Hand-over after the visit to the parcel firm, for design.

They deliver small goods to houses where nothing can land: gardens, drives, yards. They want a delivery hexacopter drone that hovers, lowers the parcel on a winch line and flies home, and that carries a parachute. Volume is 24 aircraft a year.

What they need:
- Parcel: up to 2.5 kg packed, in their own six-sided folded-board box, 240 mm across corners and 95 mm high, with a 7 mm double-wall lid. We may alter the lid.
- It rides without swinging, sheltered from rain above, and stays held if the power fails.
- Lowering: from a 15 m hover, in under a minute. The parcel frees itself on the ground with nobody touching it. If the line snags, the aircraft must be able to get away.
- Flight: 15 minutes, out loaded and back empty. Their chargers serve 22.2 V lithium packs, and packs are swapped between flights.
- Size: at most 1.6 m over the propellers and 0.65 m high, to fit their vans. At most 11 kg with the parcel.
- Loading: by hand from below, with at least 120 mm free under the body.
- Parachute: works on a ground command or by itself, even with the flight packs dead. The rotors must stop first. Descent with the parcel no faster than 6 m/s.
- Weather: outdoors, light showers.

Our shop is that of a small unmanned-aircraft builder: sheet cutting and bending, welding, sawing, routing, turning, milling, several kinds of printing, and a bench for wiring and assembly. Outside suppliers do castings, mouldings, forgings, extrusions, springs, gears, heat treatment, coatings, circuit boards and bought drives.

The designer's answer:

## Loads from a 2.5 kg parcel

The mass budget is 6.5 kg empty and 9.0 kg with the parcel. My tally by groups comes out heavier, at about 7.6 and 10.1 kg, so I size everything for 10.1 kg, or 99 N.

- Hover: 99 / 6 = 16.5 N a rotor.
- Line: 24.5 N of parcel plus hood and coupler, about 27 N.
- Touchdown at a controlled 0.5 m/s: about twice the standing load, 2 × 99 / 4 = 50 N a leg.
- Parachute opening: 750 N in the riser, nearly eight times the weight, with half of it allowed on any one of three eyes.

## Propellers that fit the van and the battery

Fifteen-inch propellers on a 500 mm radius span 1,000 + 381 = 1,381 mm. Two 8 Ah packs hold 355 Wh, and a mean 1,230 W for a quarter of an hour takes 308 Wh. Thirteen-inch propellers would need about 15% more power, 355 Wh, and leave no reserve. Eighteen-inch ones would save power, but they cut the gap between neighbouring tips from 119 to 43 mm and raise the torque for the same thrust by a fifth, to 0.78 N m at the peak, which asks for a bigger motor.

Each motor is a 450 rpm/V outrunner without gearing. Hover takes about 0.36 N m of its rated 0.4. The 0.65 N m peak takes 0.65 / 0.0212 = 31 A in the motor, within its controller's 40 A. Peak thrust, estimated at 30 N a rotor, is 1.82 times the weight.

## Arms and hub

Each arm is a 25 × 23 mm tube in two milled aluminium clamps between two 2 mm plates. Touchdown gives 50 N × 383 mm / 435 mm³ = 44 MPa at the outer clamp.

The tubes are phenolic laminate, and the plates are G10 for the sake of the parachute's opening shock. Carbon is stronger and far stiffer, but it conducts, and the power board sits 4 mm above the lower plate. The price is flex: at 7 GPa the 16.5 N of hover thrust bends an arm by about 8 mm. Carbon of the same size is the first change if flight tuning suffers.

## Three things on one axis

Parcel, line and parachute riser all belong on the centre axis, or the aircraft tips. The canister stands there on the top plate and the parcel hangs there below. The winch sits 112 mm behind, and a sheave turns its line down the axis. Stacking the canister above the winch would still meet the height limit, but would put the opening shock into a tower instead of the arm clamps.

The packs flank the canister. Four legs leave the sides open for loading.

## Winch: torque, speed and a hold without power

The gear motor lies beside the spool. In line, it would reach 146 mm from the centre, where the cover reaches only 138 mm. Gears of 40 and 62 teeth give the spool 0.6 × 1.55 × 0.97 = 0.90 N m rated and 1.40 peak. The parcel needs 27 N × 27 mm = 0.73 N m.

Speed is 179 rpm: 0.5 m/s on the full spool and 0.36 m/s on the bare core.

A sprung pawl in a 24-tooth ratchet holds the load unpowered. A worm drive would also hold, but wastes power while winding. The motor takes the load before a micro servo lifts the pawl. That needs about 0.06 N m, which is all that the servo is rated to hold; its peak is 0.18.

The sheave sits on a 20 kg load cell, which feels touchdown or a snag. A 7.5 W heating coil melts the polyethylene line if it must be abandoned.

## Letting go on the ground, holding still in the air

A powered hook would need a battery or wire at the end of 20 m of line. Instead, three hooks carry three lugs in a socket in the parcel's lid. When the parcel stands on the ground, a steel-weighted coupler sinks 12 mm, helical ribs turn it 45 degrees, and it lifts out.

A 250 mm hood rides over the parcel and is drawn against a bowl under the hub. One ratchet tooth is 7.1 mm of line, so the hood could drop that far when the motor stops. A spring in the coupler takes up 10 mm at 35 to 47 N, more than the 27 N load, and keeps it seated. Its 47 N asks 1.27 N m of the winch, inside the peak.

## Parachute without gas or charge

A gas or pyrotechnic thrower needs a fresh cartridge each time; a spring is cocked again. It gives 0.62 N/mm × 164 mm, or about 100 N, and 8 J, and throws the canopy out in a cup.

The hinged lid passes 53 N to the latch. On PTFE, with friction of 0.1 and an 11 mm lever, the servo needs 0.06 N m of its rated 0.12. A pin bars the lid on the ground.

The eyes stand on a 3 mm 7075 plate bolted through the arm clamps. If the two bolts nearest the front eye, 22 mm forward of it, took all of its 375 N, the plate would see about 190 MPa beside the eye. Phenolic of the same shape would break.

A separate safety board with its own cell stops the motors, opens the battery cut-off and works the latch.

## Making two dozen a year

Moulds do not suit 24 sets, so cover, housing, hood, winch frame and most brackets are sintered PA12, with ribs and bosses built in. Root clamps, motor clamps and motor mounts are milled 6061, because they must stay tight. Laminate plates are routed, hub and leg plates in stiffer G10. Spool, sheave and shaft are turned. The rubber feet are the one moulding. Motors, controllers, servos, bearings, sensors and canopy are bought.

## Leads

At full thrust the motors give 6 × 0.65 N m × 859 rad/s = 3.35 kW, which at about 86% efficiency draws 175 A from the packs. That is 88 A through each 90 A socket if the packs share evenly, so they must go in equally charged. A full pack beside an empty one could overheat a socket or a cell, so the power board needs a switch for each pack that closes only when the two voltages agree; that makes the board dearer and larger, and it can grow only between the arms, whose tubes start 7 mm from its edge. The circuit, its cooling at 88 A, a rule that never opens it in flight and the board's outline have to be worked out. Two supply leads and a signal lead run inside each tube and plug into the controller in the pod under the motor, so an arm comes off without soldering.

## Assembly and service

The power board goes on the lower plate, then clamps, finished arms, top plate and bridle plate, bolted through together. The launcher is packed, latched and pinned on the bench and drops on from above; the winch slides in from behind. Bowl and housing follow from below. Four thumb screws free the cover; the packs are then unplugged, unstrapped and lifted out.

## Check against the brief

- **Parcel 2.5 kg:** the winch lifts it with 0.73 of its rated 0.90 N m at the full spool, its worst radius; the card lid and its glue must still be pull-tested; the box has 4 mm round its corners in the hood.
- **No swinging in flight:** the sprung hood and its foam pads steady the parcel; to be tested.
- **Held without power:** met by the pawl while the parcel is stowed, with 47 × 27 / 20 = 63 N on a steel tooth 4 mm wide; if power fails during lowering, the pawl's spring must turn the dead servo back and catch a moving ratchet, which is to be tested.
- **15 m in under a minute:** met; 42 s even at bare-core speed, with 20 m of line.
- **Release on the ground, cutting a snagged line:** to be tested.
- **15 minutes at 22.2 V:** 308 of 355 Wh on paper, which leaves 13% where lithium polymer packs should keep about 20%. That takes 385 Wh, or about 400 Wh once the packs' added weight is carried, so two 9 Ah packs, unless the power comes down; to be tested.
- **Packs swapped between flights:** missed, for want of the two switches that keep unequal packs apart.
- **Span and height:** met, 1,381 of 1,600 mm and 546 of 650 mm.
- **11 kg:** about 10.1 kg by tally, before the larger power board and about 0.25 kg for 9 Ah packs; to be weighed.
- **120 mm underneath:** 138 mm as drawn, but about 129 mm once the arms sag under the empty aircraft; to be measured. The parcel with its socket is 125 mm high, so loading by hand must be tried, and the legs lengthened if it jams.
- **Parachute with dead packs, rotors stopped first:** provided for on a ground command; to be tested. Opening by itself is missed so far: it must sense a fall with the flight controller dead, so the safety board needs an accelerometer and a barometer of its own, which the model does not show yet.
- **6 m/s:** needs a drag coefficient of 1.3 on 3.46 m², so a high-drag canopy, not a plain round one; to be tested.
- **Showers:** the parcel's shelter from above is met by a 250 mm hood over the 240 mm box; foam seals the roof and the boards are to be varnished, but the housing is open below; to be tested.

Weak spots still open: the hub plates' margin in the opening shock is unproven. A plate that broke there would drop the aircraft, so both are G10, 0.47 kg together where phenolic would weigh 0.34 kg, and a hub must be pulled at its eyes to well over 750 N. Leg plates of 2.5 mm would buckle at an estimated 3.2 times standing load, enough for a gentle touchdown but not a hard one. Mine are 3 mm, which gives (3 / 2.5)³ = 1.73 times as much, or 5.5 times standing load; neither is enough for a parachute landing, and the firm has yet to be asked whether legs may be lost there. A leg that folds with the rotors turning tips the aircraft on to its blades, so drop tests must show that the legs survive a hard touchdown. The arm tubes, which see 44 × 5.5 / 2 = 121 MPa when the legs buckle, may break first, and must survive the same drops. With 3.5 mm leg plates they would see 193 MPa, so thicker legs would need stronger tubes too. Each parcel also takes a socket away with it.

The model that follows still has the old power board. That board, the safety board's fall sensors, the pull on the hub and the drop tests hold up its release.

design.py (build123d, millimetres) builds the pieces and their assembly, and ends with product, the parts list, where each made piece names the folder of its shop programs. Its other words: bodies: what moves as one, the first standing still; joins: how the copies of a body hold; joints: a tree, each at 0 in the pose drawn; after: joints that move first; holds_by: the pair that keeps a setting, or hand, or load; lifted: off the floor for this move; stops: copies that meet at the end of a range; couples: gears, screws, belts and cables; followers: pushed along until they touch; springs: their two ends; cables: drawn only; order: each copy with the way it comes from, and how far; show: about six seconds of the product at work; comes_out: pulls right out; yearly: how many are made in a year; spec: the ratings, loads, sizes and flows of such a product; drives: what moves each axis; tools: tool points with their payload; balances: it walks, flies, swims or balances. Part 1 of 4:

FILE: design.py
"""Parcel-delivery hexacopter with a tether winch and a spring parachute. The nose points to -y."""

import functools
import math

from build123d import *


# Fasteners
M3_CLEAR, M3_CLOSE, M4_CLEAR = 3.4, 3.2, 4.5
M3_WIDE, WASHER = 4.5, (7, 3.2, 0.5)  # holes far apart in sintered pieces, and the ISO 7089 washer that covers them
INSERT_D, INSERT_L, INSERT_DEEP, INSERT_LONG = 4, 4, 6.5, 6  # brass heat-set inserts M3, and the short one's hole
NYLON_PRESS = 0.05  # bearing seats in nylon are reamed so much under size
GLUE_ROOM = 0.3  # on the diameter of a sintered seat
LEAD_IN = 0.5  # chamfer on bores and shaft ends
PRESS_NUT_D, EYE_NUT_D = 4.2, 5.4  # shanks of the press-in nuts and standoffs M3, and of the nuts M4
BUTTON_D, HEAD_ROOM = 5.7, 6.5  # head of ISO 7380 M3, and its counterbore

# Hub: two plates with the arm clamps between them
PLATE_T = 2
LOWER_Z = 314
FLOOR_Z = LOWER_Z + PLATE_T
CLAMP_W, CLAMP_H, CLAMP_T, CLAMP_BOLT = 40, 15, 8, 16
CLAMP_GAP = 0.5  # each half stops this short of the tube's axis, so that the bolts squeeze
CLAMP_RADII = (72, 118)
ARM_Z = FLOOR_Z + CLAMP_H + CLAMP_GAP
TOP_Z = 2 * ARM_Z - FLOOR_Z
DECK_Z = TOP_Z + PLATE_T
LOWER_OUTLINE = [(0, -208), (87, -182), (114, -161), (144, -105), (144, 55), (116, 158)]  # right half
XT90_AT, XT90_BODY, XT90_NOTCH = [(-23, -160), (23, -160)], (19, 9), (10.5, 6.5)  # the sockets slide into notches with their leads on
TOP_FRONT = -172
TOP_OUTLINE = [*((XT90_AT[1][0] + s * XT90_NOTCH[0], y) for s in (-1, 1) for y in (TOP_FRONT, XT90_AT[1][1] + XT90_NOTCH[1])[::-s]),
               (48, TOP_FRONT), (110, -143), (126, -100), (126, 95), (118, 128), (39, 128), (39, 81)]  # right half
NOSE_WINDOW = [(30, -112), (52, -135), (66, -165), (42, -178)]  # right half
CORNER_WINDOWS = [[(66, -122), (86, -164), (106, -153), (124, -118), (124, -72), (104, -72)],
                  [(104, 72), (128, 64), (108, 146), (76, 146), (66, 124)]]
WEDGE_FROM, WEDGE_LOWER, WEDGE_TOP, WEDGE_BAND = 70, 102, 112, 26  # windows between the arms
WEDGE_ANGLES = (30, 150, 210, 270, 330)
PLATE_CORNER, LINE_HOLE, TOP_HOLE = 4, 10, 56
SWITCH_AT, SWITCH_HOLE, SWITCH_THROW = (33, 149.5), 6.2, 25  # main switch, its lever under the tail
SWITCH_CASE, SWITCH_BUSH, SWITCH_PIVOT, SWITCH_LEVER, SWITCH_TAGS = (13.2, 12.2, 9.7), (6, 9), 6.9, 10.5, 4.2  # miniature toggle, bush M6 x 0.75

# Arms
ARM_ANGLES = (0, 60, 120, 180, 240, 300)
FRONT_ARMS, LEG_ARMS = (240, 300), (60, 120, 240, 300)
ROTOR_R = 500
TUBE_D, TUBE_WALL, TUBE_FROM = 25, 1, 64
TUBE_END = -26  # from the motor's axis
TUBE_L = ROTOR_R + TUBE_END - TUBE_FROM

# Motor mount and pod: x from the motor's axis, z from the tube's axis
MOUNT_HALF, MOUNT_TAIL, MOUNT_TAPER, MOUNT_NOSE, MOUNT_NOSE_HALF = 20.5, -62, 8, 28, 9
SLEEVE_HALF, SLEEVE_TOP, SLEEVE_FOOT, SLEEVE_FLANGE, SLEEVE_WALL = 14.5, 16, -10, 6, 3
SEAT_Z, PLATFORM_T, MOUNT_CORNER, SLEEVE_CORNER = 9, 3, 3, 5
BUMPER_FROM, BUMPER_FOOT = 22, -6
SADDLE_X, SADDLE_BOLT_X, SADDLE_BOLT_Y = -44, 11, 17  # the clamp's middle, where a cross screw pins the tube
SADDLE_BOLTS = [(SADDLE_X + s * SADDLE_BOLT_X, t * SADDLE_BOLT_Y) for s in (-1, 1) for t in (-1, 1)]
POD_BOLTS = [(SADDLE_X, t * SADDLE_BOLT_Y) for t in (-1, 1)]
CRADLE_L, CRADLE_W, CRADLE_T, CRADLE_TOP, CRADLE_HALF = 30, 40, 4, -6, TUBE_D / 2 - 0.3  # the clamp's lower half
CRADLE_FOOT = SLEEVE_FOOT - CLAMP_GAP - CRADLE_T
SHOULDER = 6  # bevel on the saddle
LEAD_SLOT = (-15, 6, 13)  # passes the phase leads' MR30 plug through the platform: x, width, length
SHAFT_ROOM = 9
POD_TAIL, POD_KNEE, POD_FLOOR, POD_HALF, POD_WALL, POD_EAR = -90, 4, -26, 14, 1.4, 2.5
POD_BOX_HALF, POD_NOSE_HALF, NOSE_SCREW_Z = 16, 12.5, 0.5
ESC_SIZE, ESC_X = (55, 24, 8), -62
ESC_PLUG_L, ESC_PLUG_H, ESC_SUPPLY, ESC_PHASES, ESC_SIGNAL = 9, 5.2, (-6.9, 10.2), (4.5, 11.9), (5, 4, 2.4)  # XT30 and MR30: y, width; the signal plug over the XT30

# Outrunner 3515 and propeller 15 x 5.5
MOTOR_D, MOTOR_BASE_D, MOTOR_BASE_T, MOTOR_PCD = 42, 38, 4, 25
STATOR_D, STATOR_H, STATOR_Z, MOTOR_TUBE_D = 35, 15, 5.5, 14
RING_Z, BELL_Z, BELL_TOP = 6, 21.5, 26
MOTOR_SHAFT, MOTOR_BEARING, MOTOR_BEARING_Z, MOTOR_SHAFT_END = 4, (11, 4), 1, -1
MOTOR_CLIP, MOTOR_CLIP_MOUTH, MOTOR_GROOVE = (7, 3.2, 0.6), 2.7, 0.65  # DIN 6799 3.2 under the lower bearing carries the thrust
ADAPTER_D, PROP_Z, PROP_HUB_H, PROP_HOLES, PROP_CAP_T = 17, 35, 6, 12, 1.5
PROP_D = 381
BLADE = [(6, 13, 4.4, 0), (20, 17, 4, 14), (40, 28, 3.4, 22), (65, 34, 3, 19), (100, 31, 2.4, 13),
         (140, 24, 1.8, 9), (170, 16, 1.3, 7.5), (184, 10, 1, 7), (PROP_D / 2, 4, 0.7, 7)]  # radius, chord, thickness, angle
PROP_POSE = {0: 28, 60: 28, 120: 100, 180: 163, 240: 73, 300: 45}

# Legs: x outward from the bracket's middle, y up from the plate's top edge
LEG_R, FOOT_R = 388, 505
LEG_T, LEG_HALF, LEG_RAIL, LEG_KNEE, LEG_TIP, LEG_FILLET = 3, 21.5, 4.5, -61, 9, 1.2
LEG_LEAN, LEG_APART = 2, 30.5  # the two plates close toward the foot
FOOT_D, FOOT_W, FOOT_ROUND = 27, 12, 2.5
LEG_TOP_Z = ARM_Z - TUBE_D / 2
FOOT_AT = (FOOT_R - LEG_R, -(LEG_TOP_Z - FOOT_D / 2) / math.cos(math.radians(LEG_LEAN)))
LEG_SCREWS = [(-15, -5.5), (15, -5.5)]
SPACER_Y, SPACER_D = -232, 5.5
LEG_SWELL = [(-150, 0), (-158, 2), (-176, 2), (-184, 0)]  # on both edges: height, rise
# Each window's corners: on the inner (0) or outer (1) rail, at a height
LEG_WINDOWS = [[(0, -17), (0, -58), (0.8, -58)], [(0.12, -11), (1, -55), (1, -11)],
               [(0, -63), (0, -102), (1, -136), (1, -63)], [(0, -111), (0, -165), (1, -146)],
               [(0, -174), (0, -227), (1, -227), (1, -155)], [(0, -237), (0, -293), (1, -293), (1, -237)]]
BRACKET_HALF, BRACKET_EAR, BRACKET_FOOT, CAP_R, PILLAR_D, PILLAR_H = 22, 7, -24, 14.5, 8, 12.5
BRACKET_BOLTS = [(x, y) for x in (-17, 17) for y in (-16.5, 16.5)]
CROSS_BOSS = (-19.5, 15.5)  # seats of the cross bolt that keeps the leg from turning on the tube

# Cover: the corners of its facets, right half
COVER_Z, COVER_TOP, COVER_WALL = 321, 423, 1.2
COVER_CORNERS = [(0, -210, COVER_Z), (88, -184, COVER_Z), (116, -162, COVER_Z), (146, -106, COVER_Z), (146, 56, COVER_Z), (117, 160, COVER_Z),
                 (122, -168, 346), (152, -110, 346), (152, 58, 346), (123, 168, 346), (57, -199, 366),
                 (138, -88, 415), (138, 72, 408), (103, 152, 398), (52, -140, 417),
                 (48, -104, COVER_TOP), (92, -70, COVER_TOP), (88, 44, COVER_TOP), (52, 96, COVER_TOP)]
COVER_SCREWS, COVER_HOLE = [(s * x, y) for x, y in ((134, -85), (62, 151)) for s in (-1, 1)], 5
THUMB_SCREW = (12, 2.5, 10)  # head, its height, length
ROOF_GAP, SEAL_T, SEAL_LAP, SEAL_GRIP, SEAL_SLIT = 4.5, 3, 8, 0.975, 0.15  # foam under the roof shuts the openings
COVER_BOSS, COVER_BOSS_H, ARM_NOTCH = 9, 12, 31
WHIP_AT, STUB_AT, SMA_HOLE, SMA_D = (24, -54), (36, -39), 6.5, 6.3  # SMA bulkhead sockets
WHIP_H, WHIP_KNUCKLE, STUB_H, AERIAL_D = 111, 58, 29, 9
AERIAL_Z, AERIAL_SHELF, AERIAL_ROOM, AERIAL_RING = 420, 3, 11, (2, 11)  # the aerials stay on the canister when the cover lifts off
CLIP_AT, CLIP_BORE, CLIP_MOUTH, CLIP_L = (40.4, 14, 406), 4, 2.2, 6  # clips for the leads that pass the canister
LEAD_D, LEAD_CLIP_AT, LEAD_BORE, LEAD_MOUTH = 2.4, (-41.6, 413), 2.8, 1.8  # the latch's lead and its two clips

# Parcel housing
HOUSING_Z, HOUSING_TOP, HOUSING_WALL = 138, 310, 1.2
HOUSING_OUTLINE = [(63, -175), (130.5, -49), (130.5, 55), (113, 140)]  # right half
HOUSING_SCREWS = [(s * x, y) for x, y in ((57, -165), (103, 130)) for s in (-1, 1)]
BEAD_H, SPIGOT_H, SPIGOT_PLAY, LUG_T, LUG_D = 4, 7, 0.6, 3, 10
SHELF_Z, SHELF_HALF, SHELF_Y, SHELF_T = 166, 48, -141, 2  # carries rangefinder and camera
RANGER_AT, CAMERA_AT = (-24, -156), (24, -156)
RIB_T, HOOD_PLAY, GUIDE_REACH, GUIDE_Z = 1.2, 3.5, 50, (50, 110)  # ribs that lead the hood in

# Parachute launcher: heights above the feet
CAN_D, CAN_WALL, CAN_TOP = 76, 2, 533
CAN_TURN = 20  # latch and hinge, from the x axis
BASE_T, BASE_SPIGOT, BASE_SCREW_Z = 3, 14, 10
BRIDLE_T = 3
CAN_Z = DECK_Z + BRIDLE_T + BASE_T
CAN_SCREW_ANGLES = (0, 135, 225)
BASE_R, BASE_ANGLES, BASE_EAR = 44, (43, 145, 255), 9  # the launcher's own screws
EYE_R, EYE_ANGLES, EYE_RING, EYE_WIRE, EYE_Z, EYE_L = 48, (55, 125, 270), 11, 3.8, 9, 10  # bridle points
BRIDLE_OUTLINE = [(28, -76), (28, -64), (17, -58), (17, -35), (28, -28), (39, -10), (41, 28), (44, 44), (59, 55), (20, 78), (11, 50)]  # right half
OPENING_SHOCK = 750  # N in the riser
WEBBING_W, WEBBING_T, BRIDLE_R, BRIDLE_LEG = 10, 1.2, CAN_D / 2 + 3, 900  # three legs, which meet on the centre axis when drawn out
RIM_T, RIM_RELIEF, LID_T, LID_TAB, TAB_RISE = 2, 0.6, 2, 42, 2.5
LID_PLAY = 0.5  # the latched lid stands so far off the rim
LID_Z = RIM_T + LID_PLAY
GLIDE, GLIDE_SCREWS, GLIDE_HOLE, LID_RIB = (20, 12, 2), (-31, -26), 2.4, (12, 7)  # PTFE pad under the latch; rib under the lid
GLIDE_RAMP, GLIDE_ANGLE = 1.4, 30  # leads the closing latch on to the pad
HINGE_X, HINGE_Z, HINGE_PIN, LID_ARM_W, LID_ARM_T, LUG_W, LID_OPEN = 44.5, -13, 3, 12, 7, 4, 120  # z from the tube's top
LOCK_AT, STOW_AT, LOCK_PIN, LOCK_HOLE, LOCK_RING = (-39.25, 3.75), (43.5, -22.5), (3, 30), 3.1, (14, 1)  # the safety pin bars the lid beside the latch on the ground, and flies under the hinge
HASP_D, HASP_TIP, HASP_BEVEL, HASP_SLOT = 6.5, -43, 2, 0.5  # the pin's two eyes on the rim; the lid's nose between them is slotted, for the lid bows under the spring
LATCH_X, SADDLE_T, SADDLE_HALF = -50, 2.5, 14
SADDLE_ROOM = 0.1  # for glue; the two saddles spring on to the tube
PISTON_Z, PISTON_H, PISTON_WALL, PISTON_PLAY = 396, 43, 1.6, 0.5
CHUTE_SPRING = dict(wire=2.5, outer=42, active_coils=9, free_length=205)  # 100 N cocked, 8 J

# Satellite receiver on its mast
MAST_R, MAST_SIDE, MAST_D, COLLAR_W, COLLAR_D, COLLAR_EARS = 228, 30, 3, 14, 31, (-7, 9)
TIE_R, TIE_W, TIE_T, LEAD_OVER = 204, 2.5, 1, 13.5  # holds the receiver's lead on the arm
PUCK_D, PUCK_Z, PUCK_H, PUCK_STEM = 31, 422, 12, 6

# Micro servo 13 g: z = 0 under its ears, the output on the axis
SERVO_L, SERVO_W, SERVO_EARS, SERVO_EAR_T, SERVO_UP, SERVO_DOWN = 22.8, 12.2, 32.3, 2.5, 6.8, 15.9
SERVO_MID, SERVO_HOLES, SERVO_PILOT = -5.3, (-19.2, 8.6), 1.6
SERVO_BOSS, SERVO_COLLAR, SERVO_SPLINE, SPLINE_TEETH = 11.6, 10.8, 4.8, 21
HORN_Z, HORN_T, HORN_REACH, HORN_W = 13.8, 1.5, 18, 4

# Mini servo 22 g with a ball-raced output, for the latch
MINI_L, MINI_W, MINI_EARS, MINI_DOWN, MINI_MID, MINI_HOLES, MINI_PILOT = 29, 13, 42, 23.2, -8, (-26, 10), 2.4
LATCH_HORN = (14, 5, 2.5)  # reach, width, thickness
TAB_TOP = LID_Z + LID_T + TAB_RISE
LATCH_Z, LATCH_SHELF, LATCH_LEAD_Y = TAB_TOP + GLIDE[2] - HORN_Z, 8, -12

# Seat, hood, coupler and parcel
DOME_R, CROWN_Z, SEAT_D, SEAT_WALL, SEAT_BAND, SEAT_SCREW_R = 275, 306, 256, 1.2, 3.5, 112
EYELET = (6, 2.4, 8)  # ceramic: outside, bore, length
HOME_SWITCH, HOME_AT = (4, 15), (-7, 0, 310)  # reed switch
HOOD_D, HOOD_WALL, HOOD_Z = 250, 1, 178  # low enough to be drawn out under the housing
HOOD_SHOULDER, HOOD_CROWN, HOOD_ROUND, HOOD_FLARE = 244, 84, 12, (1.2, 8)  # a cone between skirt and crown leads it into the housing
DOG_R, DOG_D, DOG_H, DOG_POCKETS, DOG_ROOM, DOG_SPOKE = 60, 5, 4.5, 12, 7, 3  # key the stowed hood to its seat
DOG_TOP = math.sqrt(DOME_R ** 2 - DOG_R ** 2) - DOME_R + DOG_H  # from the crown
CLUTCH_D, CLUTCH_DOGS, CLUTCH_DOG = 26, 6, (4.5, 2.5, 2)  # key the drawn-up coupler to the hood
MAGNET = (12, 6, 3)
PARCEL_D, PARCEL_Z, PARCEL_H, PARCEL_WALL, PARCEL_LID = 240, 143, 95, 3, 7  # six-sided, of corrugated board, the lid double-walled
PARCEL_TOP = PARCEL_Z + PARCEL_H
PAD_R, PAD_D, PAD_FREE, PAD_H = 80, 30, 8, 7  # foam, squeezed by the parcel
SOCKET_FLANGE, SOCKET_D, SOCKET_BORE, SOCKET_H, LUG_PIN = (120, 70, 2.5), 38, 31, 30, 4
BARREL_D, COUPLER_D, HOOK_H, BARREL_H, HEAD_H, STEM_D, STEM_H, FLUTES = 24, 30, 6, 16, 18, 8, 14, 16
COUPLER_TURN, COUPLER_SINK, RIB_ARC, RIB_OVER = 45, 12, 18, 3.5
COUPLER_DROP, HOOK_BACK = CLUTCH_DOG[2], LUG_PIN / 2 + 0.3  # the hooks' upright backs let it drop out of the hood's dogs before it turns
CORE_D, CORE_L, CORE_TOP, CORE_BORE, CORE_HOLE = 20, 36, 30, 13, 7  # steel cup that weights the coupler
TAKE_UP, TAKE_UP_SPRING, TAKE_UP_L = 10, dict(wire=1.2, outer=12, active_coils=12, free_length=60), 31  # 35 to 47 N, over more line than a ratchet tooth
PLUNGER_D, PLUNGER_T, PLUNGER_STEM, PLUNGER_HOLE, KNOT_D, KNOT_DEEP = 12.7, 2, 9, 1.5, 5, 15
PLUNGER_L = PLUNGER_T + TAKE_UP_L - TAKE_UP
DRILL_POINT = math.tan(math.radians(20))  # of a 140 degree drill
CORE_DEEP = TAKE_UP_L + PLUNGER_T - (CORE_BORE - PLUNGER_D) / 2 * DRILL_POINT
LUG_Z = PARCEL_TOP + COUPLER_SINK + HOOK_H
PLUNGER_Z = LUG_Z + CORE_TOP - TAKE_UP_L - PLUNGER_T
LINE_D, LINE_L = 1, 20000
PAYLOAD_KG = 2.5

# Winch: y and z from the spool's axis, which lies along X
WINCH_Y, WINCH_Z = 112, 364
WINCH_FOOT = FLOOR_Z - WINCH_Z
CHEEK_X, CHEEK_T, WINCH_BASE_T, TONGUE_HALF, TONGUE_T, TONGUE_RIB = 16, 6, 6, 9, 3.5, (2.4, 14)
WINCH_SCREWS = [(x, y) for x in (-10, 10) for y in (92, 128)]
GEAR_CHEEK = [(-26, WINCH_FOOT), (22, WINCH_FOOT), (13, 7), (-30, 33), (-52, 1), (-26, -10)]
BRAKE_CHEEK = [(-26, WINCH_FOOT), (42, WINCH_FOOT), (44, -38), (44, -2), (33, 24), (19, 39), (6, 39), (-30, 33), (-52, 1), (-26, -10)]
MODULE, PINION_TEETH, WHEEL_TEETH, BACKLASH = 1, 40, 62, 0.15
GEAR_X, GEAR_W, GEAR_HUB, GEAR_HUB_L = 25, 6, 16, 6
GEAR_ANGLE = 156  # from the spool's axis to the motor's
GUARD_R, GUARD_T, GUARD_ARC = MODULE * PINION_TEETH / 2 + 2, 1.4, (15, 200)  # over the pinion
GEAR_CENTRES = MODULE * (PINION_TEETH + WHEEL_TEETH) / 2
GEARBOX_D, GEARBOX_L, GEAR_MOTOR_L, ENCODER_L = 36, 33, 57, 14
GEARBOX_PILOT, GEARBOX_PCD, GEARBOX_SHAFT, GEARBOX_FLAT, GEARBOX_REACH = 22, 28, 8, 7, 20
GEARBOX_TORQUE, GEARBOX_PEAK, GEARBOX_RPM, GEARBOX_VOLTS = 0.6, 0.93, 300, 24  # the peak is at the bridge's limit of 2 A
SHAFT_D, SHAFT_PLAY, END_PLAY, NOSE_D, CROSS_PIN, SPOOL_PIN = 6, 0.01, 0.4, 8, 2, 30
BEARING_D, BEARING_W, BEARING_INNER = 13, 5, 8.2  # 686-2RS
SPOOL_CORE, SPOOL_W, SPOOL_D, SPOOL_FLANGE, WOUND_D = 38, 22, 61, 2.5, 54
SPOOL_KNOT = (21.5, 2)  # the line's end is knotted through one flange: radius, hole
RATCHET_X, RATCHET_W, RATCHET_D, RATCHET_ROOT, RATCHET_TEETH, RATCHET_HUB = -33.5, 4, 40, 34.4, 24, 14  # a tooth is 7 mm of line
RATCHET_HUB_L, RATCHET_FILLET, RATCHET_LAND = 9.5, 0.8, 1.5
RATCHET_NOSE, WHEEL_NOSE = -RATCHET_X - CHEEK_X - CHEEK_T - END_PLAY, GEAR_X - CHEEK_X - CHEEK_T - END_PLAY  # they keep the bearings in their seats
RATCHET_PIN_X, WHEEL_PIN_X = -29, GEAR_X + GEAR_W + GEAR_HUB_L / 2
SHAFT_FROM, SHAFT_TO = RATCHET_X - RATCHET_W, GEAR_X + GEAR_W + GEAR_HUB_L
PAWL_AT, PAWL_T, PAWL_PIVOT, PAWL_PLAY, PAWL_LIFT = (26, 20), 5, 4, 0.05, 12
PAWL_OUTLINE = [(-25.2, -1.8), (-19, 0.7), (-3, -4.5), (2, -25), (6.9, -25), (6.9, 0), (3, 4.5), (-25.2, 4.5)]  # from its pivot
PAWL_SPRING, PAWL_SPRING_Y, PAWL_SPRING_L = dict(wire=0.5, outer=5, active_coils=10, free_length=21), 14, 12  # 5.4 N, enough to turn a dead servo back
BRAKE_SERVO_AT, BRAKE_OPEN = (35, -18), 16
LOAD_CELL, CELL_Y, CELL_Z, CELL_HOLES = (12, 47, 6), 18, 322, (3.5, 10.5, 36.5, 43.5)  # its end from the centre axis, and the holes from that end
STOP_Y, STOP_GAP, STOP_BOSS = 25, 0.3, 4.8  # overload stop under the cell's free end
SHEAVE_D, SHEAVE_PITCH, SHEAVE_W, SHEAVE_PIN, SHEAVE_Z, FORK_T = 18, 15, 6, 4, 337.5, 3
SHEAVE_ROOT, SHEAVE_GROOVE, SHEAVE_BORE = SHEAVE_PITCH - LINE_D, 2, SHEAVE_PIN + 0.05
KEEPER_D, KEEPER_GAP, KEEPER_ANGLE = 3, 0.4, 150  # keeps a slack line in the groove
FORK_AXLE, FORK_GAP = (SHEAVE_PITCH / 2, SHEAVE_Z - CELL_Z - LOAD_CELL[2]), SHEAVE_W / 2 + 0.5
CUTTER_BUSH, CUTTER_COIL, CUTTER_Z = (10, 2.4, 7), (2, 1.6, 4), 317.5  # outside, bore, length; air round the coil keeps its heat from the bush
COIL_LIFT, CUTTER_Y = 2, -1  # the coil stands off the line's way, so that the taut line bears on its wire

# Batteries, boards and avionics on the top plate
BATTERY, BATTERY_AT, BATTERY_LIFT = (66, 150, 48), (78, -29), 7
TRAY_SCREWS, TRAY_T, TRAY_FENCE, TRAY_RAIL, TRAY_FOOT = (18, 50), 2, 10, 10, 3.5
STRAP_W, STRAP_T, STRAP_Y, STRAP_SLOT = 20, 1.5, 30, 3.5
XT90_HOLES, XT90_PINS, XT90_TOP, XT90_CUPS = 32, 11, 24, 10
FLIGHT_SIZE, FLIGHT_Y, DAMPER_D, DAMPER_H, DAMPER_PLATE = (50, 81.5, 15.5), -103, 10, 10, (70, 88)
DAMPER_SPACING = (59, 42)
DAMPER_NECK, DAMPER_LIP, DAMPER_BORE = 5, (8, 1.5), 3  # four hollow balls carry the controller at 35 Hz, a third of the rotors' speed
DAMPERS = [(s * DAMPER_SPACING[0] / 2, FLIGHT_Y + t * DAMPER_SPACING[1] / 2) for s in (-1, 1) for t in (-1, 1)]
FLIGHT_Z = DECK_Z + DAMPER_H + PLATE_T
CABLE_HOLES, CABLE_HOLE, GROMMET = [(-41, -138), (41, -138)], 12, (16, 8, 2)  # grommet: outside, bore, lip
RADIO, RADIO_AT = (57, 30, 12), (-78, -125)
SAFETY_CELL, SAFETY_CELL_AT = (58, 32, 11), (79, -126)
TRIGGER, TRIGGER_AT = (11, 30, 6), (119.5, -55)
RANGER, CAMERA = (42, 15, 16), (20, 20, 16)
PACK_VOLTS, HOVER_AMPS, PEAK_AMPS = 22.2, 68, 175
BOARD_T, BOARD_HOLE, BOARD_EDGE, BOARD_POST = 1.6, 3.2, 4, 8
SAFETY_SIZE, SAFETY_AT = (78.7, 39.4), (81, 106)
WINCH_BOARD_SIZE, WINCH_BOARD_AT = (70, 42), (-83, 106)
BOARD_Z = TOP_Z + BOARD_POST
POWER_D, POWER_T, POWER_POST, POWER_SLOT, POWER_HOLE_R = 114, 2, 6, (10.5, -11), 51.5
POWER_Z = LOWER_Z + POWER_POST
ESC_PAD_R, ESC_PAD_SIDE, SIGNAL_PAD_R, BATTERY_PADS, BATTERY_PAD_Y = 44, 6, 52, (4.2, 12.6), -49
BATTERY_HOLE, ESC_HOLE = 4.4, 2.15  # for 10 and 16 AWG
# Where the plugs sit on each board
POWER_PLUGS = {"winch": (-30, 17), "safety": (30, 17), "flight": (37, -19)}
SAFETY_PLUGS = {"in": (-21, -14), "out": (-3, -14), "latch": (13.5, -14.5), "cell": (26, -15.8), "switch": (35.5, -6), "trigger": (35.5, 6)}
WINCH_PLUGS = {"supply": (-19, -16), "cutter": (-5, -14.5), "cell": (7, -14.5), "home": (18, -14.5), "motor": (-30.5, 0), "brake": (20, 17), "link": (-19, 17)}


X, Y, Z, DOWN = (1, 0, 0), (0, 1, 0), (0, 0, 1), (0, 0, -1)
FLIP = Rot(180, 0, 0)


def polar(radius, angle, side=0):
    """The point at a radius and angle, and to one side of that ray."""
    c, s = math.cos(math.radians(angle)), math.sin(math.radians(angle))
    return radius * c - side * s, radius * s + side * c


def both_halves(half):
    """An outline from its right half."""
    return [*half, *((-x, y) for x, y in reversed(half) if x)]


def boss(at, way, d, length, mode=Mode.ADD):
    """A round feature that starts at a point."""
    with Locations(Plane(at, z_dir=way)):
        Cylinder(d / 2, length, align=(Align.CENTER, Align.CENTER, Align.MIN), mode=mode)


def bore(at, way, d, depth):
    boss(at, way, d, depth, Mode.SUBTRACT)


def lead_in(at, way, d, size=LEAD_IN):
    """A chamfer at a bore's mouth."""
    with Locations(Plane(at, z_dir=way)):
        Cone(d / 2 + size, d / 2, size, align=(Align.CENTER, Align.CENTER, Align.MIN), mode=Mode.SUBTRACT)


def pad(xs, ys, zs, mode=Mode.ADD):
    """A square feature between two x, two y and two z."""
    with Locations((sum(xs) / 2, sum(ys) / 2, sum(zs) / 2)):
        Box(abs(xs[1] - xs[0]), abs(ys[1] - ys[0]), abs(zs[1] - zs[0]), mode=mode)


def pocket(xs, ys, zs):
    pad(xs, ys, zs, Mode.SUBTRACT)


def about(half, middle=0):
    return middle - half, middle + half


def outline(points, radius=0):
    """A polygon with round corners."""
    turn = sum(a[0] * b[1] - b[0] * a[1] for a, b in zip(points, [*points[1:], points[0]]))
    with BuildSketch(mode=Mode.PRIVATE) as sketch:
        Polygon(*(points if turn > 0 else points[::-1]), align=None)
        if radius:
            fillet(sketch.vertices(), radius)
    return sketch.sketch


def prism(plane, points, length, radius=0, mode=Mode.ADD):
    """A polygon on a plane, extruded along the plane's normal."""
    extrude(plane * outline(points, radius), amount=length, dir=plane.z_dir, mode=mode)


def turned(points, mode=Mode.ADD):
    """A profile of (radius, z) revolved about Z."""
    revolve(Plane.XZ * outline(points), Axis.Z, mode=mode)


# ---------------------------------------------------------------- hub and arms

def hub_bolts():
    """Two bolts through each clamp, and a cross bolt through the inner one and the tube."""
    inner, outer = CLAMP_RADII
    spots = [(inner, -CLAMP_BOLT), (inner, 0), (inner, CLAMP_BOLT), (outer, -CLAMP_BOLT), (outer, CLAMP_BOLT)]
    return [polar(r, angle, side) for angle in ARM_ANGLES for r, side in spots]


def wedge_window(angle, reach):
    half = lambda r: (r / 2 - WEDGE_BAND) / math.cos(math.radians(30))
    return [polar(r, angle, s * half(r)) for r, s in ((WEDGE_FROM, -1), (reach, -1), (reach, 1), (WEDGE_FROM, 1))]


def make_lower_plate():
    with BuildPart() as plate:
        prism(Plane.XY, both_halves(LOWER_OUTLINE), PLATE_T, PLATE_CORNER)
        windows = [both_halves(NOSE_WINDOW), *(wedge_window(angle, WEDGE_LOWER) for angle in WEDGE_ANGLES),
                   *([(s * x, y) for x, y in window] for window in CORNER_WINDOWS for s in (-1, 1))]
        for window in windows:
            prism(Plane.XY, window, PLATE_T, PLATE_CORNER, Mode.SUBTRACT)
        Hole(LINE_HOLE / 2)
        with Locations(*hub_bolts()):
            Hole(M3_CLOSE / 2)
        with Locations(*WINCH_SCREWS):
            Hole(M3_CLEAR / 2)
        with Locations(*COVER_SCREWS):
            Hole(COVER_HOLE / 2)
        with Locations(SWITCH_AT):
            Hole(SWITCH_HOLE / 2)
        with Locations(*seat_screws(), *power_holes()):
            Hole(PRESS_NUT_D / 2)
    return plate.part


def make_top_plate():
    with BuildPart() as plate:
        prism(Plane.XY, both_halves(TOP_OUTLINE), PLATE_T, PLATE_CORNER)
        for angle in WEDGE_ANGLES:
            prism(Plane.XY, wedge_window(angle, WEDGE_TOP), PLATE_T, PLATE_CORNER, Mode.SUBTRACT)
        with BuildSketch():
            Circle(TOP_HOLE / 2)
            with Locations(*CABLE_HOLES):
                Circle(CABLE_HOLE / 2)
            with Locations(SAFETY_CELL_AT), GridLocations(0, SAFETY_CELL[1] + STRAP_SLOT, 1, 2):
                SlotCenterToCenter(STRAP_W + 1, STRAP_SLOT)
        extrude(amount=PLATE_T, mode=Mode.SUBTRACT)
        with Locations(*hub_bolts()):
            Hole(M3_CLOSE / 2)
        with Locations(*socket_screws()):
            Hole(M3_CLEAR / 2)
        with Locations(*DAMPERS):
            Hole(DAMPER_NECK / 2)
        with Locations(*tray_screws(), *base_screws(), *standoffs(SAFETY_AT, SAFETY_SIZE), *standoffs(WINCH_BOARD_AT, WINCH_BOARD_SIZE)):
            Hole(PRESS_NUT_D / 2)
        with Locations(*[polar(EYE_R, angle) for angle in EYE_ANGLES]):
            Hole(EYE_NUT_D / 2)
    return plate.part


def make_root_clamp():
    """One half; the tube lies along X."""
    with BuildPart() as clamp:
        pad(about(CLAMP_T / 2), about(CLAMP_W / 2), (CLAMP_GAP, CLAMP_GAP + CLAMP_H))
        bore((-CLAMP_T, 0, 0), X, TUBE_D, 2 * CLAMP_T)
        with GridLocations(0, CLAMP_BOLT, 1, 3):
            Hole(M3_CLOSE / 2)
    return clamp.part


def make_arm_tube():
    with BuildPart() as tube:
        boss((0, 0, 0), X, TUBE_D, TUBE_L)
        bore((0, 0, 0), X, TUBE_D - 2 * TUBE_WALL, TUBE_L)
        for radius in (CLAMP_RADII[0], LEG_R, ROTOR_R + SADDLE_X):
            bore((radius - TUBE_FROM, 0, -TUBE_D), Z, M3_CLOSE, 2 * TUBE_D)
    return tube.part


def motor_screws():
    return [polar(MOTOR_PCD / 2, angle) for angle in (45, 135, 225, 315)]


def mount_outline():
    side = [(MOUNT_TAIL, MOUNT_HALF), (MOUNT_TAPER, MOUNT_HALF), (MOUNT_NOSE, MOUNT_NOSE_HALF)]
    return [*side, *((x, -y) for x, y in reversed(side))]


def flange_room(s):
    """What is cut away over one flange."""
    back, wall = MOUNT_TAIL - 3 * SLEEVE_CORNER, TUBE_END + SLEEVE_WALL
    return [(back, s * SLEEVE_HALF), (wall, s * SLEEVE_HALF), (wall, s * 2 * MOUNT_HALF), (back, s * 2 * MOUNT_HALF)]


def make_motor_mount():
    """A saddle over the tube's end, and the motor's platform."""
    under, wall, wide = SEAT_Z - PLATFORM_T, TUBE_END + SLEEVE_WALL, about(MOUNT_HALF)
    with BuildPart() as mount:
        prism(Plane.XY.offset(SLEEVE_FOOT), mount_outline(), SLEEVE_TOP - SLEEVE_FOOT, MOUNT_CORNER)
        pocket((wall, MOUNT_NOSE), wide, (SEAT_Z, SLEEVE_TOP))
        pocket((TUBE_END, BUMPER_FROM), wide, (SLEEVE_FOOT, under))
        pocket((BUMPER_FROM, MOUNT_NOSE), wide, (SLEEVE_FOOT, BUMPER_FOOT))
        for s in (-1, 1):
            shoulder = [(SLEEVE_HALF, SEAT_Z), (MOUNT_HALF, SEAT_Z), (MOUNT_HALF, SLEEVE_TOP), (SLEEVE_HALF - SHOULDER, SLEEVE_TOP), (SLEEVE_HALF, SLEEVE_TOP - SHOULDER)]
            prism(Plane.YZ.offset(MOUNT_TAIL), [(s * y, z) for y, z in shoulder], wall - MOUNT_TAIL, mode=Mode.SUBTRACT)
            prism(Plane.XY.offset(SLEEVE_FOOT + SLEEVE_FLANGE), flange_room(s), SLEEVE_TOP - SLEEVE_FOOT, SLEEVE_CORNER, Mode.SUBTRACT)
        bore((MOUNT_TAIL, 0, 0), X, TUBE_D, TUBE_END - MOUNT_TAIL)
        pocket((MOUNT_TAIL, TUBE_END), about(TUBE_D / 2), (SLEEVE_FOOT, 0))
        with Locations(*SADDLE_BOLTS, (SADDLE_X, 0)):
            Hole(3 / 2)  # M3
        bore((BUMPER_FROM, 0, NOSE_SCREW_Z), X, M3_CLEAR, MOUNT_NOSE - BUMPER_FROM)
        with Locations(*motor_screws()):
            Hole(M3_CLOSE / 2)
        Hole(SHAFT_ROOM / 2)
        with BuildSketch(Plane.XY.offset(under)):
            with Locations((LEAD_SLOT[0], 0)):
                SlotOverall(LEAD_SLOT[2], LEAD_SLOT[1], rotation=90)
        extrude(amount=PLATFORM_T, mode=Mode.SUBTRACT)
    return mount.part


def make_motor_clamp():
    """The lower half of the motor's clamp; its cradle rises between the saddle's cheeks."""
    along = about(CRADLE_L / 2, SADDLE_X)
    with BuildPart() as clamp:
        pad(along, about(CRADLE_W / 2), (CRADLE_FOOT, CRADLE_FOOT + CRADLE_T))
        pad(along, about(CRADLE_HALF), (CRADLE_FOOT, CRADLE_TOP))
        bore((along[0], 0, 0), X, TUBE_D, CRADLE_L)
        with Locations(*SADDLE_BOLTS, (SADDLE_X, 0)):
            Hole(M3_CLOSE / 2)
        with Locations(*POD_BOLTS):
            Hole(3 / 2)  # M3
    return clamp.part


def pod_box(wall=0):
    """The pod's wide end under the motor, or with a wall the room in it, which is open above."""
    rim, back, nose, floor = SEAT_Z - PLATFORM_T - CLAMP_GAP, TUBE_END + CLAMP_GAP, BUMPER_FROM - CLAMP_GAP - wall, POD_FLOOR + wall
    side = [(back, POD_BOX_HALF - wall), (MOUNT_TAPER, POD_BOX_HALF - wall), (BUMPER_FROM, POD_NOSE_HALF - wall)]
    with BuildPart(mode=Mode.PRIVATE) as box:
        prism(Plane.XZ.offset(-POD_BOX_HALF), [(back, floor), (POD_KNEE - wall / 2, floor), (nose, BUMPER_FOOT - 1 + wall / 2), (nose, rim), (back, rim)], 2 * POD_BOX_HALF)
        prism(Plane.XY.offset(floor), [*side, *((x, -y) for x, y in reversed(side))], rim - floor, mode=Mode.INTERSECT)
    return box.part


def make_pod():
    """The speed controller's box, which hangs under the clamp; air enters at its open inner end."""
    lip, rim, mouth = SLEEVE_FOOT - CLAMP_GAP, SEAT_Z - PLATFORM_T - CLAMP_GAP, TUBE_END + CLAMP_GAP
    floor, inside, box, room = POD_FLOOR + POD_WALL, POD_HALF - POD_WALL, pod_box(), pod_box(POD_WALL)
    with BuildPart() as pod:
        add(box)
        add(room, mode=Mode.SUBTRACT)
        pad((mouth, mouth + POD_WALL), about(POD_BOX_HALF), (POD_FLOOR, rim))
        pad((POD_TAIL, mouth), about(POD_HALF), (POD_FLOOR, lip))
        pocket((SADDLE_X - CRADLE_L / 2 - CLAMP_GAP, mouth), about(POD_HALF), (CRADLE_FOOT, lip))
        for x, y in POD_BOLTS:
            pad(about(3.5, x), (math.copysign(inside, y), y), (CRADLE_FOOT - POD_EAR, CRADLE_FOOT))
            boss((x, y, CRADLE_FOOT), DOWN, 7, POD_EAR)
            bore((x, y, CRADLE_FOOT), DOWN, M3_CLEAR, POD_EAR)
        bore((POD_TAIL, 0, 0), X, TUBE_D + 2 * GLUE_ROOM, mouth - POD_TAIL)
        pocket((POD_TAIL, mouth), about(inside), (floor, CRADLE_FOOT))
        pocket((mouth, mouth + POD_WALL), about(inside), (floor, rim))
        boss((BUMPER_FROM, 0, NOSE_SCREW_Z), (-1, 0, 0), PILLAR_D, INSERT_DEEP)
        bore((BUMPER_FROM, 0, NOSE_SCREW_Z), (-1, 0, 0), INSERT_D, INSERT_DEEP)
        with BuildSketch(Plane.XY.offset(POD_FLOOR)):  # vents and drains
            with Locations((-10, 0)), GridLocations(7, 0, 4, 1):
                SlotOverall(18, 3, rotation=90)
        extrude(amount=POD_WALL, mode=Mode.SUBTRACT)
    return pod.part


# ---------------------------------------------------------------- legs

def leg_edge(y, across, inset=0):
    """x at a height on a leg plate: across runs from 0 at the inner edge to 1 at the outer, both set in by inset."""
    run = max(LEG_KNEE - y, 0) / (LEG_KNEE - FOOT_AT[1])
    slant = math.hypot(1, FOOT_AT[0] / (LEG_KNEE - FOOT_AT[1]))
    half = LEG_HALF + (LEG_TIP * slant - LEG_HALF) * run - inset * (slant if run else 1)
    return FOOT_AT[0] * run + half * (2 * across - 1)


def leg_blank(grow=0):
    """A leg plate's outline."""
    knees = [(-LEG_HALF, LEG_KNEE), (LEG_HALF, LEG_KNEE)]
    tips = []
    for (x, y), s in zip(knees, (1, -1)):  # where the edges run into the round tip
        dx, dy = x - FOOT_AT[0], y - FOOT_AT[1]
        step = polar(LEG_TIP, math.degrees(math.atan2(dy, dx) + s * math.acos(LEG_TIP / math.hypot(dx, dy))))
        tips.append((FOOT_AT[0] + step[0], FOOT_AT[1] + step[1]))
    inner, outer = ([(knee[0] + (tip[0] - knee[0]) * (y - LEG_KNEE) / (tip[1] - LEG_KNEE) + s * rise, y) for y, rise in LEG_SWELL] for knee, tip, s in zip(knees, tips, (-1, 1)))
    with BuildSketch(mode=Mode.PRIVATE) as blank:
        with BuildLine():
            Polyline(tips[1], *reversed(outer), knees[1], (LEG_HALF, 0), (-LEG_HALF, 0), knees[0], *inner, tips[0])
            ThreePointArc(tips[0], (FOOT_AT[0], FOOT_AT[1] - LEG_TIP), tips[1])
        make_face()
        fillet(blank.vertices().group_by(Axis.Y)[-1], 3)
        fillet([v for v in blank.vertices() if SPACER_Y < v.Y < LEG_KNEE + 1], 10)
        if grow:
            offset(amount=grow)
    return blank.sketch


def leg_holes():
    return [*LEG_SCREWS, (leg_edge(SPACER_Y, 0.5), SPACER_Y), FOOT_AT]


def leg_gap(y):
    """Half the room between a leg's two plates at a height on them."""
    lean = math.radians(LEG_LEAN)
    return LEG_APART / 2 + y * math.sin(lean) - LEG_T / 2 / math.cos(lean)


def leg_side(s):
    """Where a leg plate's middle plane lies, from the bracket's origin on the tube's axis."""
    return Pos(0, s * LEG_APART / 2, -TUBE_D / 2) * Rot(90 - s * LEG_LEAN, 0, 0)


def make_leg_plate():
    with BuildPart() as plate:
        extrude(leg_blank(), amount=LEG_T / 2, both=True)
        for window in LEG_WINDOWS:
            prism(Plane.XY.offset(-LEG_T / 2), [(leg_edge(y, across, LEG_RAIL), y) for across, y in window], LEG_T, LEG_FILLET, Mode.SUBTRACT)
        with Locations(*leg_holes()):
            Hole(M3_CLEAR / 2)
    return plate.part


def make_leg_bracket():
    """The lower half of the leg's clamp; the plates lie on its leaning cheeks."""
    top, foot = leg_gap(TUBE_D / 2), leg_gap(BRACKET_FOOT + TUBE_D / 2)
    with BuildPart() as bracket:
        prism(Plane.YZ.offset(-BRACKET_HALF), [(-foot, BRACKET_FOOT), (foot, BRACKET_FOOT), (top, 0), (-top, 0)], 2 * BRACKET_HALF)
        for x, y in BRACKET_BOLTS:
            pad(about(PILLAR_D / 2, x), (0, y), (-CLAMP_GAP - BRACKET_EAR, 0))
            boss((x, y, 0), DOWN, PILLAR_D, BRACKET_EAR + CLAMP_GAP)
            bore((x, y, 0), DOWN, INSERT_D, BRACKET_EAR + CLAMP_GAP)
        pocket(about(BRACKET_HALF), about(TUBE_D), (-CLAMP_GAP, 0))
        bore((-BRACKET_HALF, 0, 0), X, TUBE_D, 2 * BRACKET_HALF)
        pocket(about(9), about(TUBE_D), (BRACKET_FOOT, -TUBE_D / 2 - 3))
        boss((0, 0, CROSS_BOSS[0]), Z, PILLAR_D, -CROSS_BOSS[0] - TUBE_D / 2 - 1)
        Hole(M3_CLOSE / 2)
        for s in (-1, 1):
            for x, y in LEG_SCREWS:
                plate = Plane(leg_side(s) * Pos(x, y))
                bore(plate.origin, plate.z_dir * s, INSERT_D, LEG_T / 2 + INSERT_DEEP)
    return bracket.part


def make_leg_cap():
    with BuildPart() as cap:
        boss((-BRACKET_HALF, 0, 0), X, 2 * CAP_R, 2 * BRACKET_HALF)
        for x, y in BRACKET_BOLTS:
            pad(about(PILLAR_D / 2, x), (0, y), (0, PILLAR_H))
            boss((x, y, 0), Z, PILLAR_D, PILLAR_H)
            bore((x, y, 0), Z, M3_CLEAR, CAP_R)
        boss((0, 0, 0), Z, PILLAR_D, CROSS_BOSS[1])
        Hole(M3_CLOSE / 2)
        pocket(about(BRACKET_HALF), about(TUBE_D), (-CAP_R, CLAMP_GAP))
        bore((-BRACKET_HALF, 0, 0), X, TUBE_D, 2 * BRACKET_HALF)
    return cap.part


SPACER_L = round(2 * (leg_gap(SPACER_Y) - SPACER_D / 2 * math.tan(math.radians(LEG_LEAN))), 1)


def make_leg_spacer():
    with BuildPart() as spacer:
        Cylinder(SPACER_D / 2, SPACER_L)
        Hole(M3_CLOSE / 2)
    return spacer.part


def make_foot():
    """A rubber pad with a recess on each side for a plate's tip; its bolt lies along Y."""
    with BuildPart() as foot:
        boss((0, -FOOT_W / 2, 0), Y, FOOT_D, FOOT_W)
        fillet(foot.edges().filter_by(GeomType.CIRCLE), FOOT_ROUND)
        for s in (-1, 1):
            face = Pos(-FOOT_AT[0], 0, ARM_Z - FOOT_D / 2) * leg_side(s) * Pos(0, 0, s * LEG_T / 2)
            extrude(face * leg_blank(0.2), amount=FOOT_W, dir=(0, s, 0), mode=Mode.SUBTRACT)
        bore((0, -FOOT_W, 0), Y, M3_CLOSE, 2 * FOOT_W)
    return foot.part


# ---------------------------------------------------------------- cover and housing

@functools.cache
def cover_skin(wall=0):
    """The cover's faceted body, or with a wall the room inside it, which is open below."""
    with BuildPart() as skin:
        ConvexPolyhedron([(s * x, y, z - COVER_Z) for x, y, z in COVER_CORNERS for s in ((-1, 1) if x else (1,))])
        for facet in skin.faces() if wall else []:
            if facet.normal_at().Z > -0.99:
                split(bisect_by=Plane(facet).offset(-wall), keep=Keep.BOTTOM)
    return skin.part


def roof_windows():
    """What the latch and the hinge pass through, before the launcher's turn: two x and two y each."""
    return [((LATCH_X - MINI_W / 2 - 4, -CAN_D / 4), about(MINI_EARS / 2 + 3, MINI_MID)), ((CAN_D / 4, HINGE_X + 8), (-SADDLE_HALF - 6, SADDLE_HALF + 2))]


def roof_opening(grow=0):
    with BuildSketch(mode=Mode.PRIVATE) as opening:
        Circle(CAN_D / 2 + ROOF_GAP + grow)
        for xs, ys in roof_windows():
            with Locations(polar(sum(xs) / 2, CAN_TURN, sum(ys) / 2)):
                RectangleRounded(xs[1] - xs[0] + 2 * grow, ys[1] - ys[0] + 2 * grow, 3 + grow, CAN_TURN)
        with Locations(WHIP_AT, STUB_AT):
            Circle(AERIAL_ROOM / 2 + grow)
    return opening.sketch


def latch_lead():
    """Where the latch's lead comes down."""
    return polar(LATCH_X, CAN_TURN, LATCH_LEAD_Y)


def seal_holes():
    """x, y and diameter; they are cut small, and grip."""
    return [(0, 0, round(CAN_D * SEAL_GRIP, 1)), *((*spot, round(AERIAL_D * SEAL_GRIP, 1)) for spot in (WHIP_AT, STUB_AT)), (*latch_lead(), LEAD_D)]


def seal_slits():
    """Two ends and a width: a flap under each window of the roof, and a slot for each leg of the bridle."""
    flaps = [(polar(max(xs, key=abs), CAN_TURN, y), polar(math.copysign(math.sqrt((CAN_D / 2 - 2) ** 2 - y ** 2), xs[0]), CAN_TURN, y), SEAL_SLIT) for xs, ys in roof_windows() for y in ys]
    lead = (latch_lead(), polar(5 - CAN_D / 2, CAN_TURN, LATCH_LEAD_Y), SEAL_SLIT)
    slots = [(polar(BRIDLE_R, angle, -WEBBING_W / 2), polar(BRIDLE_R, angle, WEBBING_W / 2), WEBBING_T) for angle in EYE_ANGLES]
    return [*flaps, lead, *slots, *((polar(BRIDLE_R, angle), polar(CAN_D / 2 - 2, angle), SEAL_SLIT) for angle in EYE_ANGLES)]


def make_roof_seal():
    """Stuck under the roof. Its flaps fold aside as the cover passes the latch and the hinge, and then lie on the aerial bracket."""
    with BuildPart() as seal:
        with BuildSketch():
            add(roof_opening(SEAL_LAP))
            for x, y, d in seal_holes():
                with Locations((x, y)):
                    Circle(d / 2, mode=Mode.SUBTRACT)
            for a, b, width in seal_slits():
                SlotCenterPoint(((a[0] + b[0]) / 2, (a[1] + b[1]) / 2), b, width, mode=Mode.SUBTRACT)
        extrude(amount=SEAL_T)
    return seal.part

def make_cover():
    """z = 0 at its lower edge. It lifts off over the canister, latch, hinge and aerials."""
    top, feet = COVER_TOP - COVER_Z, FLOOR_Z - COVER_Z
    with BuildPart() as webs:  # tie the screw bosses to the wall
        for x, y in COVER_SCREWS:
            way = (math.copysign(20, x), 0) if abs(x) > abs(y) else (0, math.copysign(20, y))
            pad((x + min(way[0], -1.5), x + max(way[0], 1.5)), (y + min(way[1], -1.5), y + max(way[1], 1.5)), (0, COVER_BOSS_H + feet))
        add(cover_skin(COVER_WALL / 2), mode=Mode.INTERSECT)
    with BuildPart() as cover:
        add(cover_skin())
        add(cover_skin(COVER_WALL), mode=Mode.SUBTRACT)
        add(webs.part)
        for x, y in COVER_SCREWS:
            boss((x, y, feet), Z, COVER_BOSS, COVER_BOSS_H)
            bore((x, y, feet), Z, INSERT_D, THUMB_SCREW[2] - 1)
        for angle in ARM_ANGLES:
            with BuildSketch(Plane((*polar(CLAMP_RADII[1], angle), 0), x_dir=(*polar(1, angle + 90), 0), z_dir=(*polar(1, angle), 0))):
                SlotCenterToCenter(2 * (ARM_Z + 1 - COVER_Z), ARM_NOTCH, rotation=90)
            extrude(amount=MAST_R - CLAMP_RADII[1], mode=Mode.SUBTRACT)
        extrude(Pos(0, 0, top) * roof_opening(), amount=-3 * COVER_WALL, mode=Mode.SUBTRACT)
    return cover.part


def housing_plan(inset=0):
    with BuildSketch(mode=Mode.PRIVATE) as plan:
        Polygon(*both_halves(HOUSING_OUTLINE), align=None)
        if inset:
            offset(amount=-inset, kind=Kind.INTERSECTION)
    return plan.sketch


def make_housing():
    """An eight-sided sleeve; z = 0 at its mouth."""
    height, shelf = HOUSING_TOP - HOUSING_Z, SHELF_Z - HOUSING_Z
    lugs, guide = height - SPIGOT_H, HOOD_D / 2 + HOOD_PLAY
    with BuildPart() as housing:
        extrude(housing_plan(), amount=height)
        extrude(housing_plan(HOUSING_WALL), amount=height, mode=Mode.SUBTRACT)
        for angle in range(30, 360, 60):
            prism(Plane.XZ.rotated((0, 0, angle)).offset(-RIB_T / 2), [(guide + GUIDE_REACH, BEAD_H), (guide + GUIDE_REACH, lugs), (guide, GUIDE_Z[1]), (guide, GUIDE_Z[0])], RIB_T)
        pad(about(SHELF_HALF), (HOUSING_OUTLINE[0][1], SHELF_Y), (shelf, shelf + SHELF_T))
        for s in (-1, 1):
            prism(Plane.YZ.offset(s * (SHELF_HALF - 1) - RIB_T / 2), [(HOUSING_OUTLINE[0][1], shelf), (SHELF_Y, shelf), (HOUSING_OUTLINE[0][1], shelf + 34)], RIB_T)
        for x, y in HOUSING_SCREWS:
            pad((x - math.copysign(LUG_D / 2, x), 1.3 * x), (y - math.copysign(LUG_D / 2, y), 1.3 * y), (lugs - LUG_T, lugs))
            bore((x, y, lugs), DOWN, M3_WIDE, LUG_T)
        for x, y in (RANGER_AT, CAMERA_AT):
            bore((x, y, shelf), Z, 8, SHELF_T)  # for the plugs
        extrude(housing_plan(), amount=height, mode=Mode.INTERSECT)
        for inset, mode in ((0, Mode.ADD), (HOUSING_WALL, Mode.SUBTRACT)):  # the mouth flares by one wall
            loft([housing_plan(inset - HOUSING_WALL).face(), Pos(0, 0, BEAD_H) * housing_plan(inset).face()], ruled=True, mode=mode)
    return housing.part


# ---------------------------------------------------------------- parachute launcher

def make_canister_tube():
    with BuildPart() as tube:
        boss((0, 0, 0), Z, CAN_D, CAN_TOP - CAN_Z)
        Hole(CAN_D / 2 - CAN_WALL)
        for angle in CAN_SCREW_ANGLES:
            bore((0, 0, BASE_SCREW_Z), (*polar(1, angle), 0), M3_CLEAR, CAN_D)
    return tube.part


def bridle_bolts():
    """The hub bolts that also hold the bridle plate."""
    inner = CLAMP_RADII[0]
    return [*(polar(inner, angle, k * CLAMP_BOLT) for angle in (60, 120) for k in (-1, 0, 1)), polar(inner, 240, CLAMP_BOLT), polar(inner, 300, -CLAMP_BOLT)]


def base_screws():
    return [polar(BASE_R, angle) for angle in BASE_ANGLES]


def make_bridle_plate():
    """Leads the canopy's opening shock from the eyes into the arm clamps."""
    with BuildPart() as plate:
        prism(Plane.XY, both_halves(BRIDLE_OUTLINE), BRIDLE_T, PLATE_CORNER)
        Hole(TOP_HOLE / 2)
        with Locations(*bridle_bolts(), *base_screws()):
            Hole(M3_CLEAR / 2)
        with Locations(*[polar(EYE_R, angle) for angle in EYE_ANGLES]):
            Hole(M4_CLEAR / 2)
    return plate.part


def make_aerial_bracket():
    """A ring on the canister with a shelf for the two sockets and clips on each side; z = 0 on the shelf."""
    (wall, height), (x, y, z) = AERIAL_RING, CLIP_AT
    with BuildPart() as bracket:
        boss((0, 0, 0), DOWN, CAN_D + 2 * wall, height)
        with BuildSketch():
            for spot in (WHIP_AT, STUB_AT):
                SlotCenterPoint((spot[0] / 2, spot[1] / 2), spot, SMA_HOLE + 2 * AERIAL_SHELF + 1)
        extrude(amount=-AERIAL_SHELF)
        for spot in (WHIP_AT, STUB_AT):
            bore((*spot, 0), DOWN, SMA_HOLE, AERIAL_SHELF)
        for s in (-1, 1):
            pad((0, s * (x + CLIP_BORE - 0.5)), (y, y + CLIP_L), about(CLIP_BORE, z - AERIAL_Z + 0.5))
            bore((s * x, y, z - AERIAL_Z), Y, CLIP_BORE, CLIP_L)
            pocket(about(CLIP_MOUTH / 2, s * x), (y, y + CLIP_L), (z - AERIAL_Z - CLIP_BORE, z - AERIAL_Z))
        lead_x, lead_z = LEAD_CLIP_AT
        pad((0, lead_x - LEAD_BORE + 0.5), (y, y + CLIP_L), about(LEAD_BORE, lead_z - AERIAL_Z))
        bore((lead_x, y, lead_z - AERIAL_Z), Y, LEAD_BORE, CLIP_L)
        pocket((lead_x, lead_x - LEAD_BORE), (y, y + CLIP_L), about(LEAD_MOUTH / 2, lead_z - AERIAL_Z))
        Hole((CAN_D + GLUE_ROOM) / 2)
        lead_in((0, 0, 0), DOWN, CAN_D + GLUE_ROOM)
    return bracket.part


def make_canister_base():
    """Carries the tube; the spring's end coil is potted in its seat."""
    spigot = CAN_D / 2 - CAN_WALL - 0.2
    with BuildPart() as base:
        with BuildSketch():
            Circle(CAN_D / 2 + 1)
            for angle in BASE_ANGLES:
                SlotCenterPoint(polar(BASE_R - BASE_EAR, angle), polar(BASE_R, angle), BASE_EAR)
        extrude(amount=BASE_T)
        boss((0, 0, BASE_T), Z, 2 * spigot, BASE_SPIGOT)
        chamfer(base.edges().group_by(Axis.Z)[-1], 0.6)
        bore((0, 0, BASE_T), Z, 2 * (spigot - INSERT_L - 1), BASE_SPIGOT)
        boss((0, 0, BASE_T), Z, CHUTE_SPRING["outer"] + 6, 6)
        bore((0, 0, BASE_T), Z, CHUTE_SPRING["outer"] + 2, 6)
        Hole(CHUTE_SPRING["outer"] / 2 - 8)  # lets air in under the piston
        with Locations(*base_screws()):
            Hole(M3_CLEAR / 2)
        for angle in CAN_SCREW_ANGLES:
            bore((0, 0, BASE_T + BASE_SCREW_Z), (*polar(1, angle), 0), INSERT_D, CAN_D / 2)
    return base.part


def make_canister_rim():
    """z = 0 on the tube's top, whose bore it leaves clear. One saddle carries the latch servo and the safety pin's eyes, the other the hinge."""
    radius, shelf = CAN_D / 2, (LATCH_Z - LATCH_SHELF, LATCH_Z)
    (lock_x, lock_z), grip = LOCK_AT, LID_ARM_W / 2 + 0.3 + LUG_W
    slope = math.tan(math.radians(LID_OPEN - 90))
    stop = lambda x: (x, HINGE_Z - 4 * math.hypot(1, slope) - (x - HINGE_X) * slope)  # the face that the open lid lies on
    lug = [(radius - 3, -26), (HINGE_X + 2, -26), (HINGE_X + 5, HINGE_Z - 4), (HINGE_X + 5, 0), (HINGE_X + 3, RIM_T), (radius - 3, RIM_T)]
    with BuildPart() as eyes:
        boss((lock_x, -grip, lock_z), Y, HASP_D, 2 * grip)
        prism(Plane.XZ.offset(-grip), [(lock_x + s * HASP_D / 2, z) for s, z in ((-1, lock_z), (-1, 0), (1, -HASP_D), (1, lock_z))], 2 * grip)
        pocket(about(HASP_D, lock_x), about(GLIDE[1] / 2 + LID_PLAY), about(2 * HASP_D))
        chamfer(eyes.edges().filter_by(GeomType.CIRCLE), LEAD_IN)
        bore((0, 0, 0), DOWN, CAN_D + SADDLE_ROOM, HASP_D)
    with BuildPart() as rim:
        boss((0, 0, -35), Z, CAN_D + 2 * SADDLE_T, 35 + RIM_T)
        pad(about(CAN_D), about(SADDLE_HALF), (-35, RIM_T), Mode.INTERSECT)
        pocket((0, CAN_D), about(SADDLE_HALF), (-35, -26))
        boss((0, 0, 0), Z, CAN_D + 1, RIM_T)
        pocket((-CAN_D, 0), about(GLIDE[1] / 2 + LID_PLAY), (0, RIM_T))
        pad((LATCH_X - MINI_W / 2 - 2, -radius + 6), about(MINI_EARS / 2 + 1, MINI_MID), shelf)
        pocket(about(MINI_W / 2 + 0.25, LATCH_X), about(MINI_L / 2 + 0.25, MINI_MID), shelf)
        for y in MINI_HOLES:
            bore((LATCH_X, y, LATCH_Z), DOWN, MINI_PILOT, LATCH_SHELF)
        for y in (-LID_ARM_W / 2 - 0.3 - LUG_W, LID_ARM_W / 2 + 0.3):
            prism(Plane.XZ.offset(-y - LUG_W), lug, LUG_W)
        prism(Plane.XZ.offset(-LID_ARM_W / 2 - 1), [(radius, -26), lug[1], stop(HINGE_X + 3), stop(radius)], LID_ARM_W + 2)
        bore((0, 0, 0), DOWN, CAN_D + SADDLE_ROOM, 35)
        bore((0, 0, 0), Z, CAN_D - 2 * CAN_WALL + RIM_RELIEF, RIM_T)
        lead_in((0, 0, RIM_T), DOWN, CAN_D - 2 * CAN_WALL + RIM_RELIEF)
        add(eyes.part)
        for (x, z), d in (((HINGE_X, HINGE_Z), HINGE_PIN), (LOCK_AT, LOCK_HOLE), (STOW_AT, LOCK_HOLE)):
            bore((x, -SADDLE_HALF, z), Y, d, 2 * SADDLE_HALF)
        for s in (-1, 1):  # room for the countersink and for the pin's ball
            bore((lock_x, s * grip, lock_z), (0, s, 0), LOCK_HOLE + 2, SADDLE_HALF)
    return rim.part
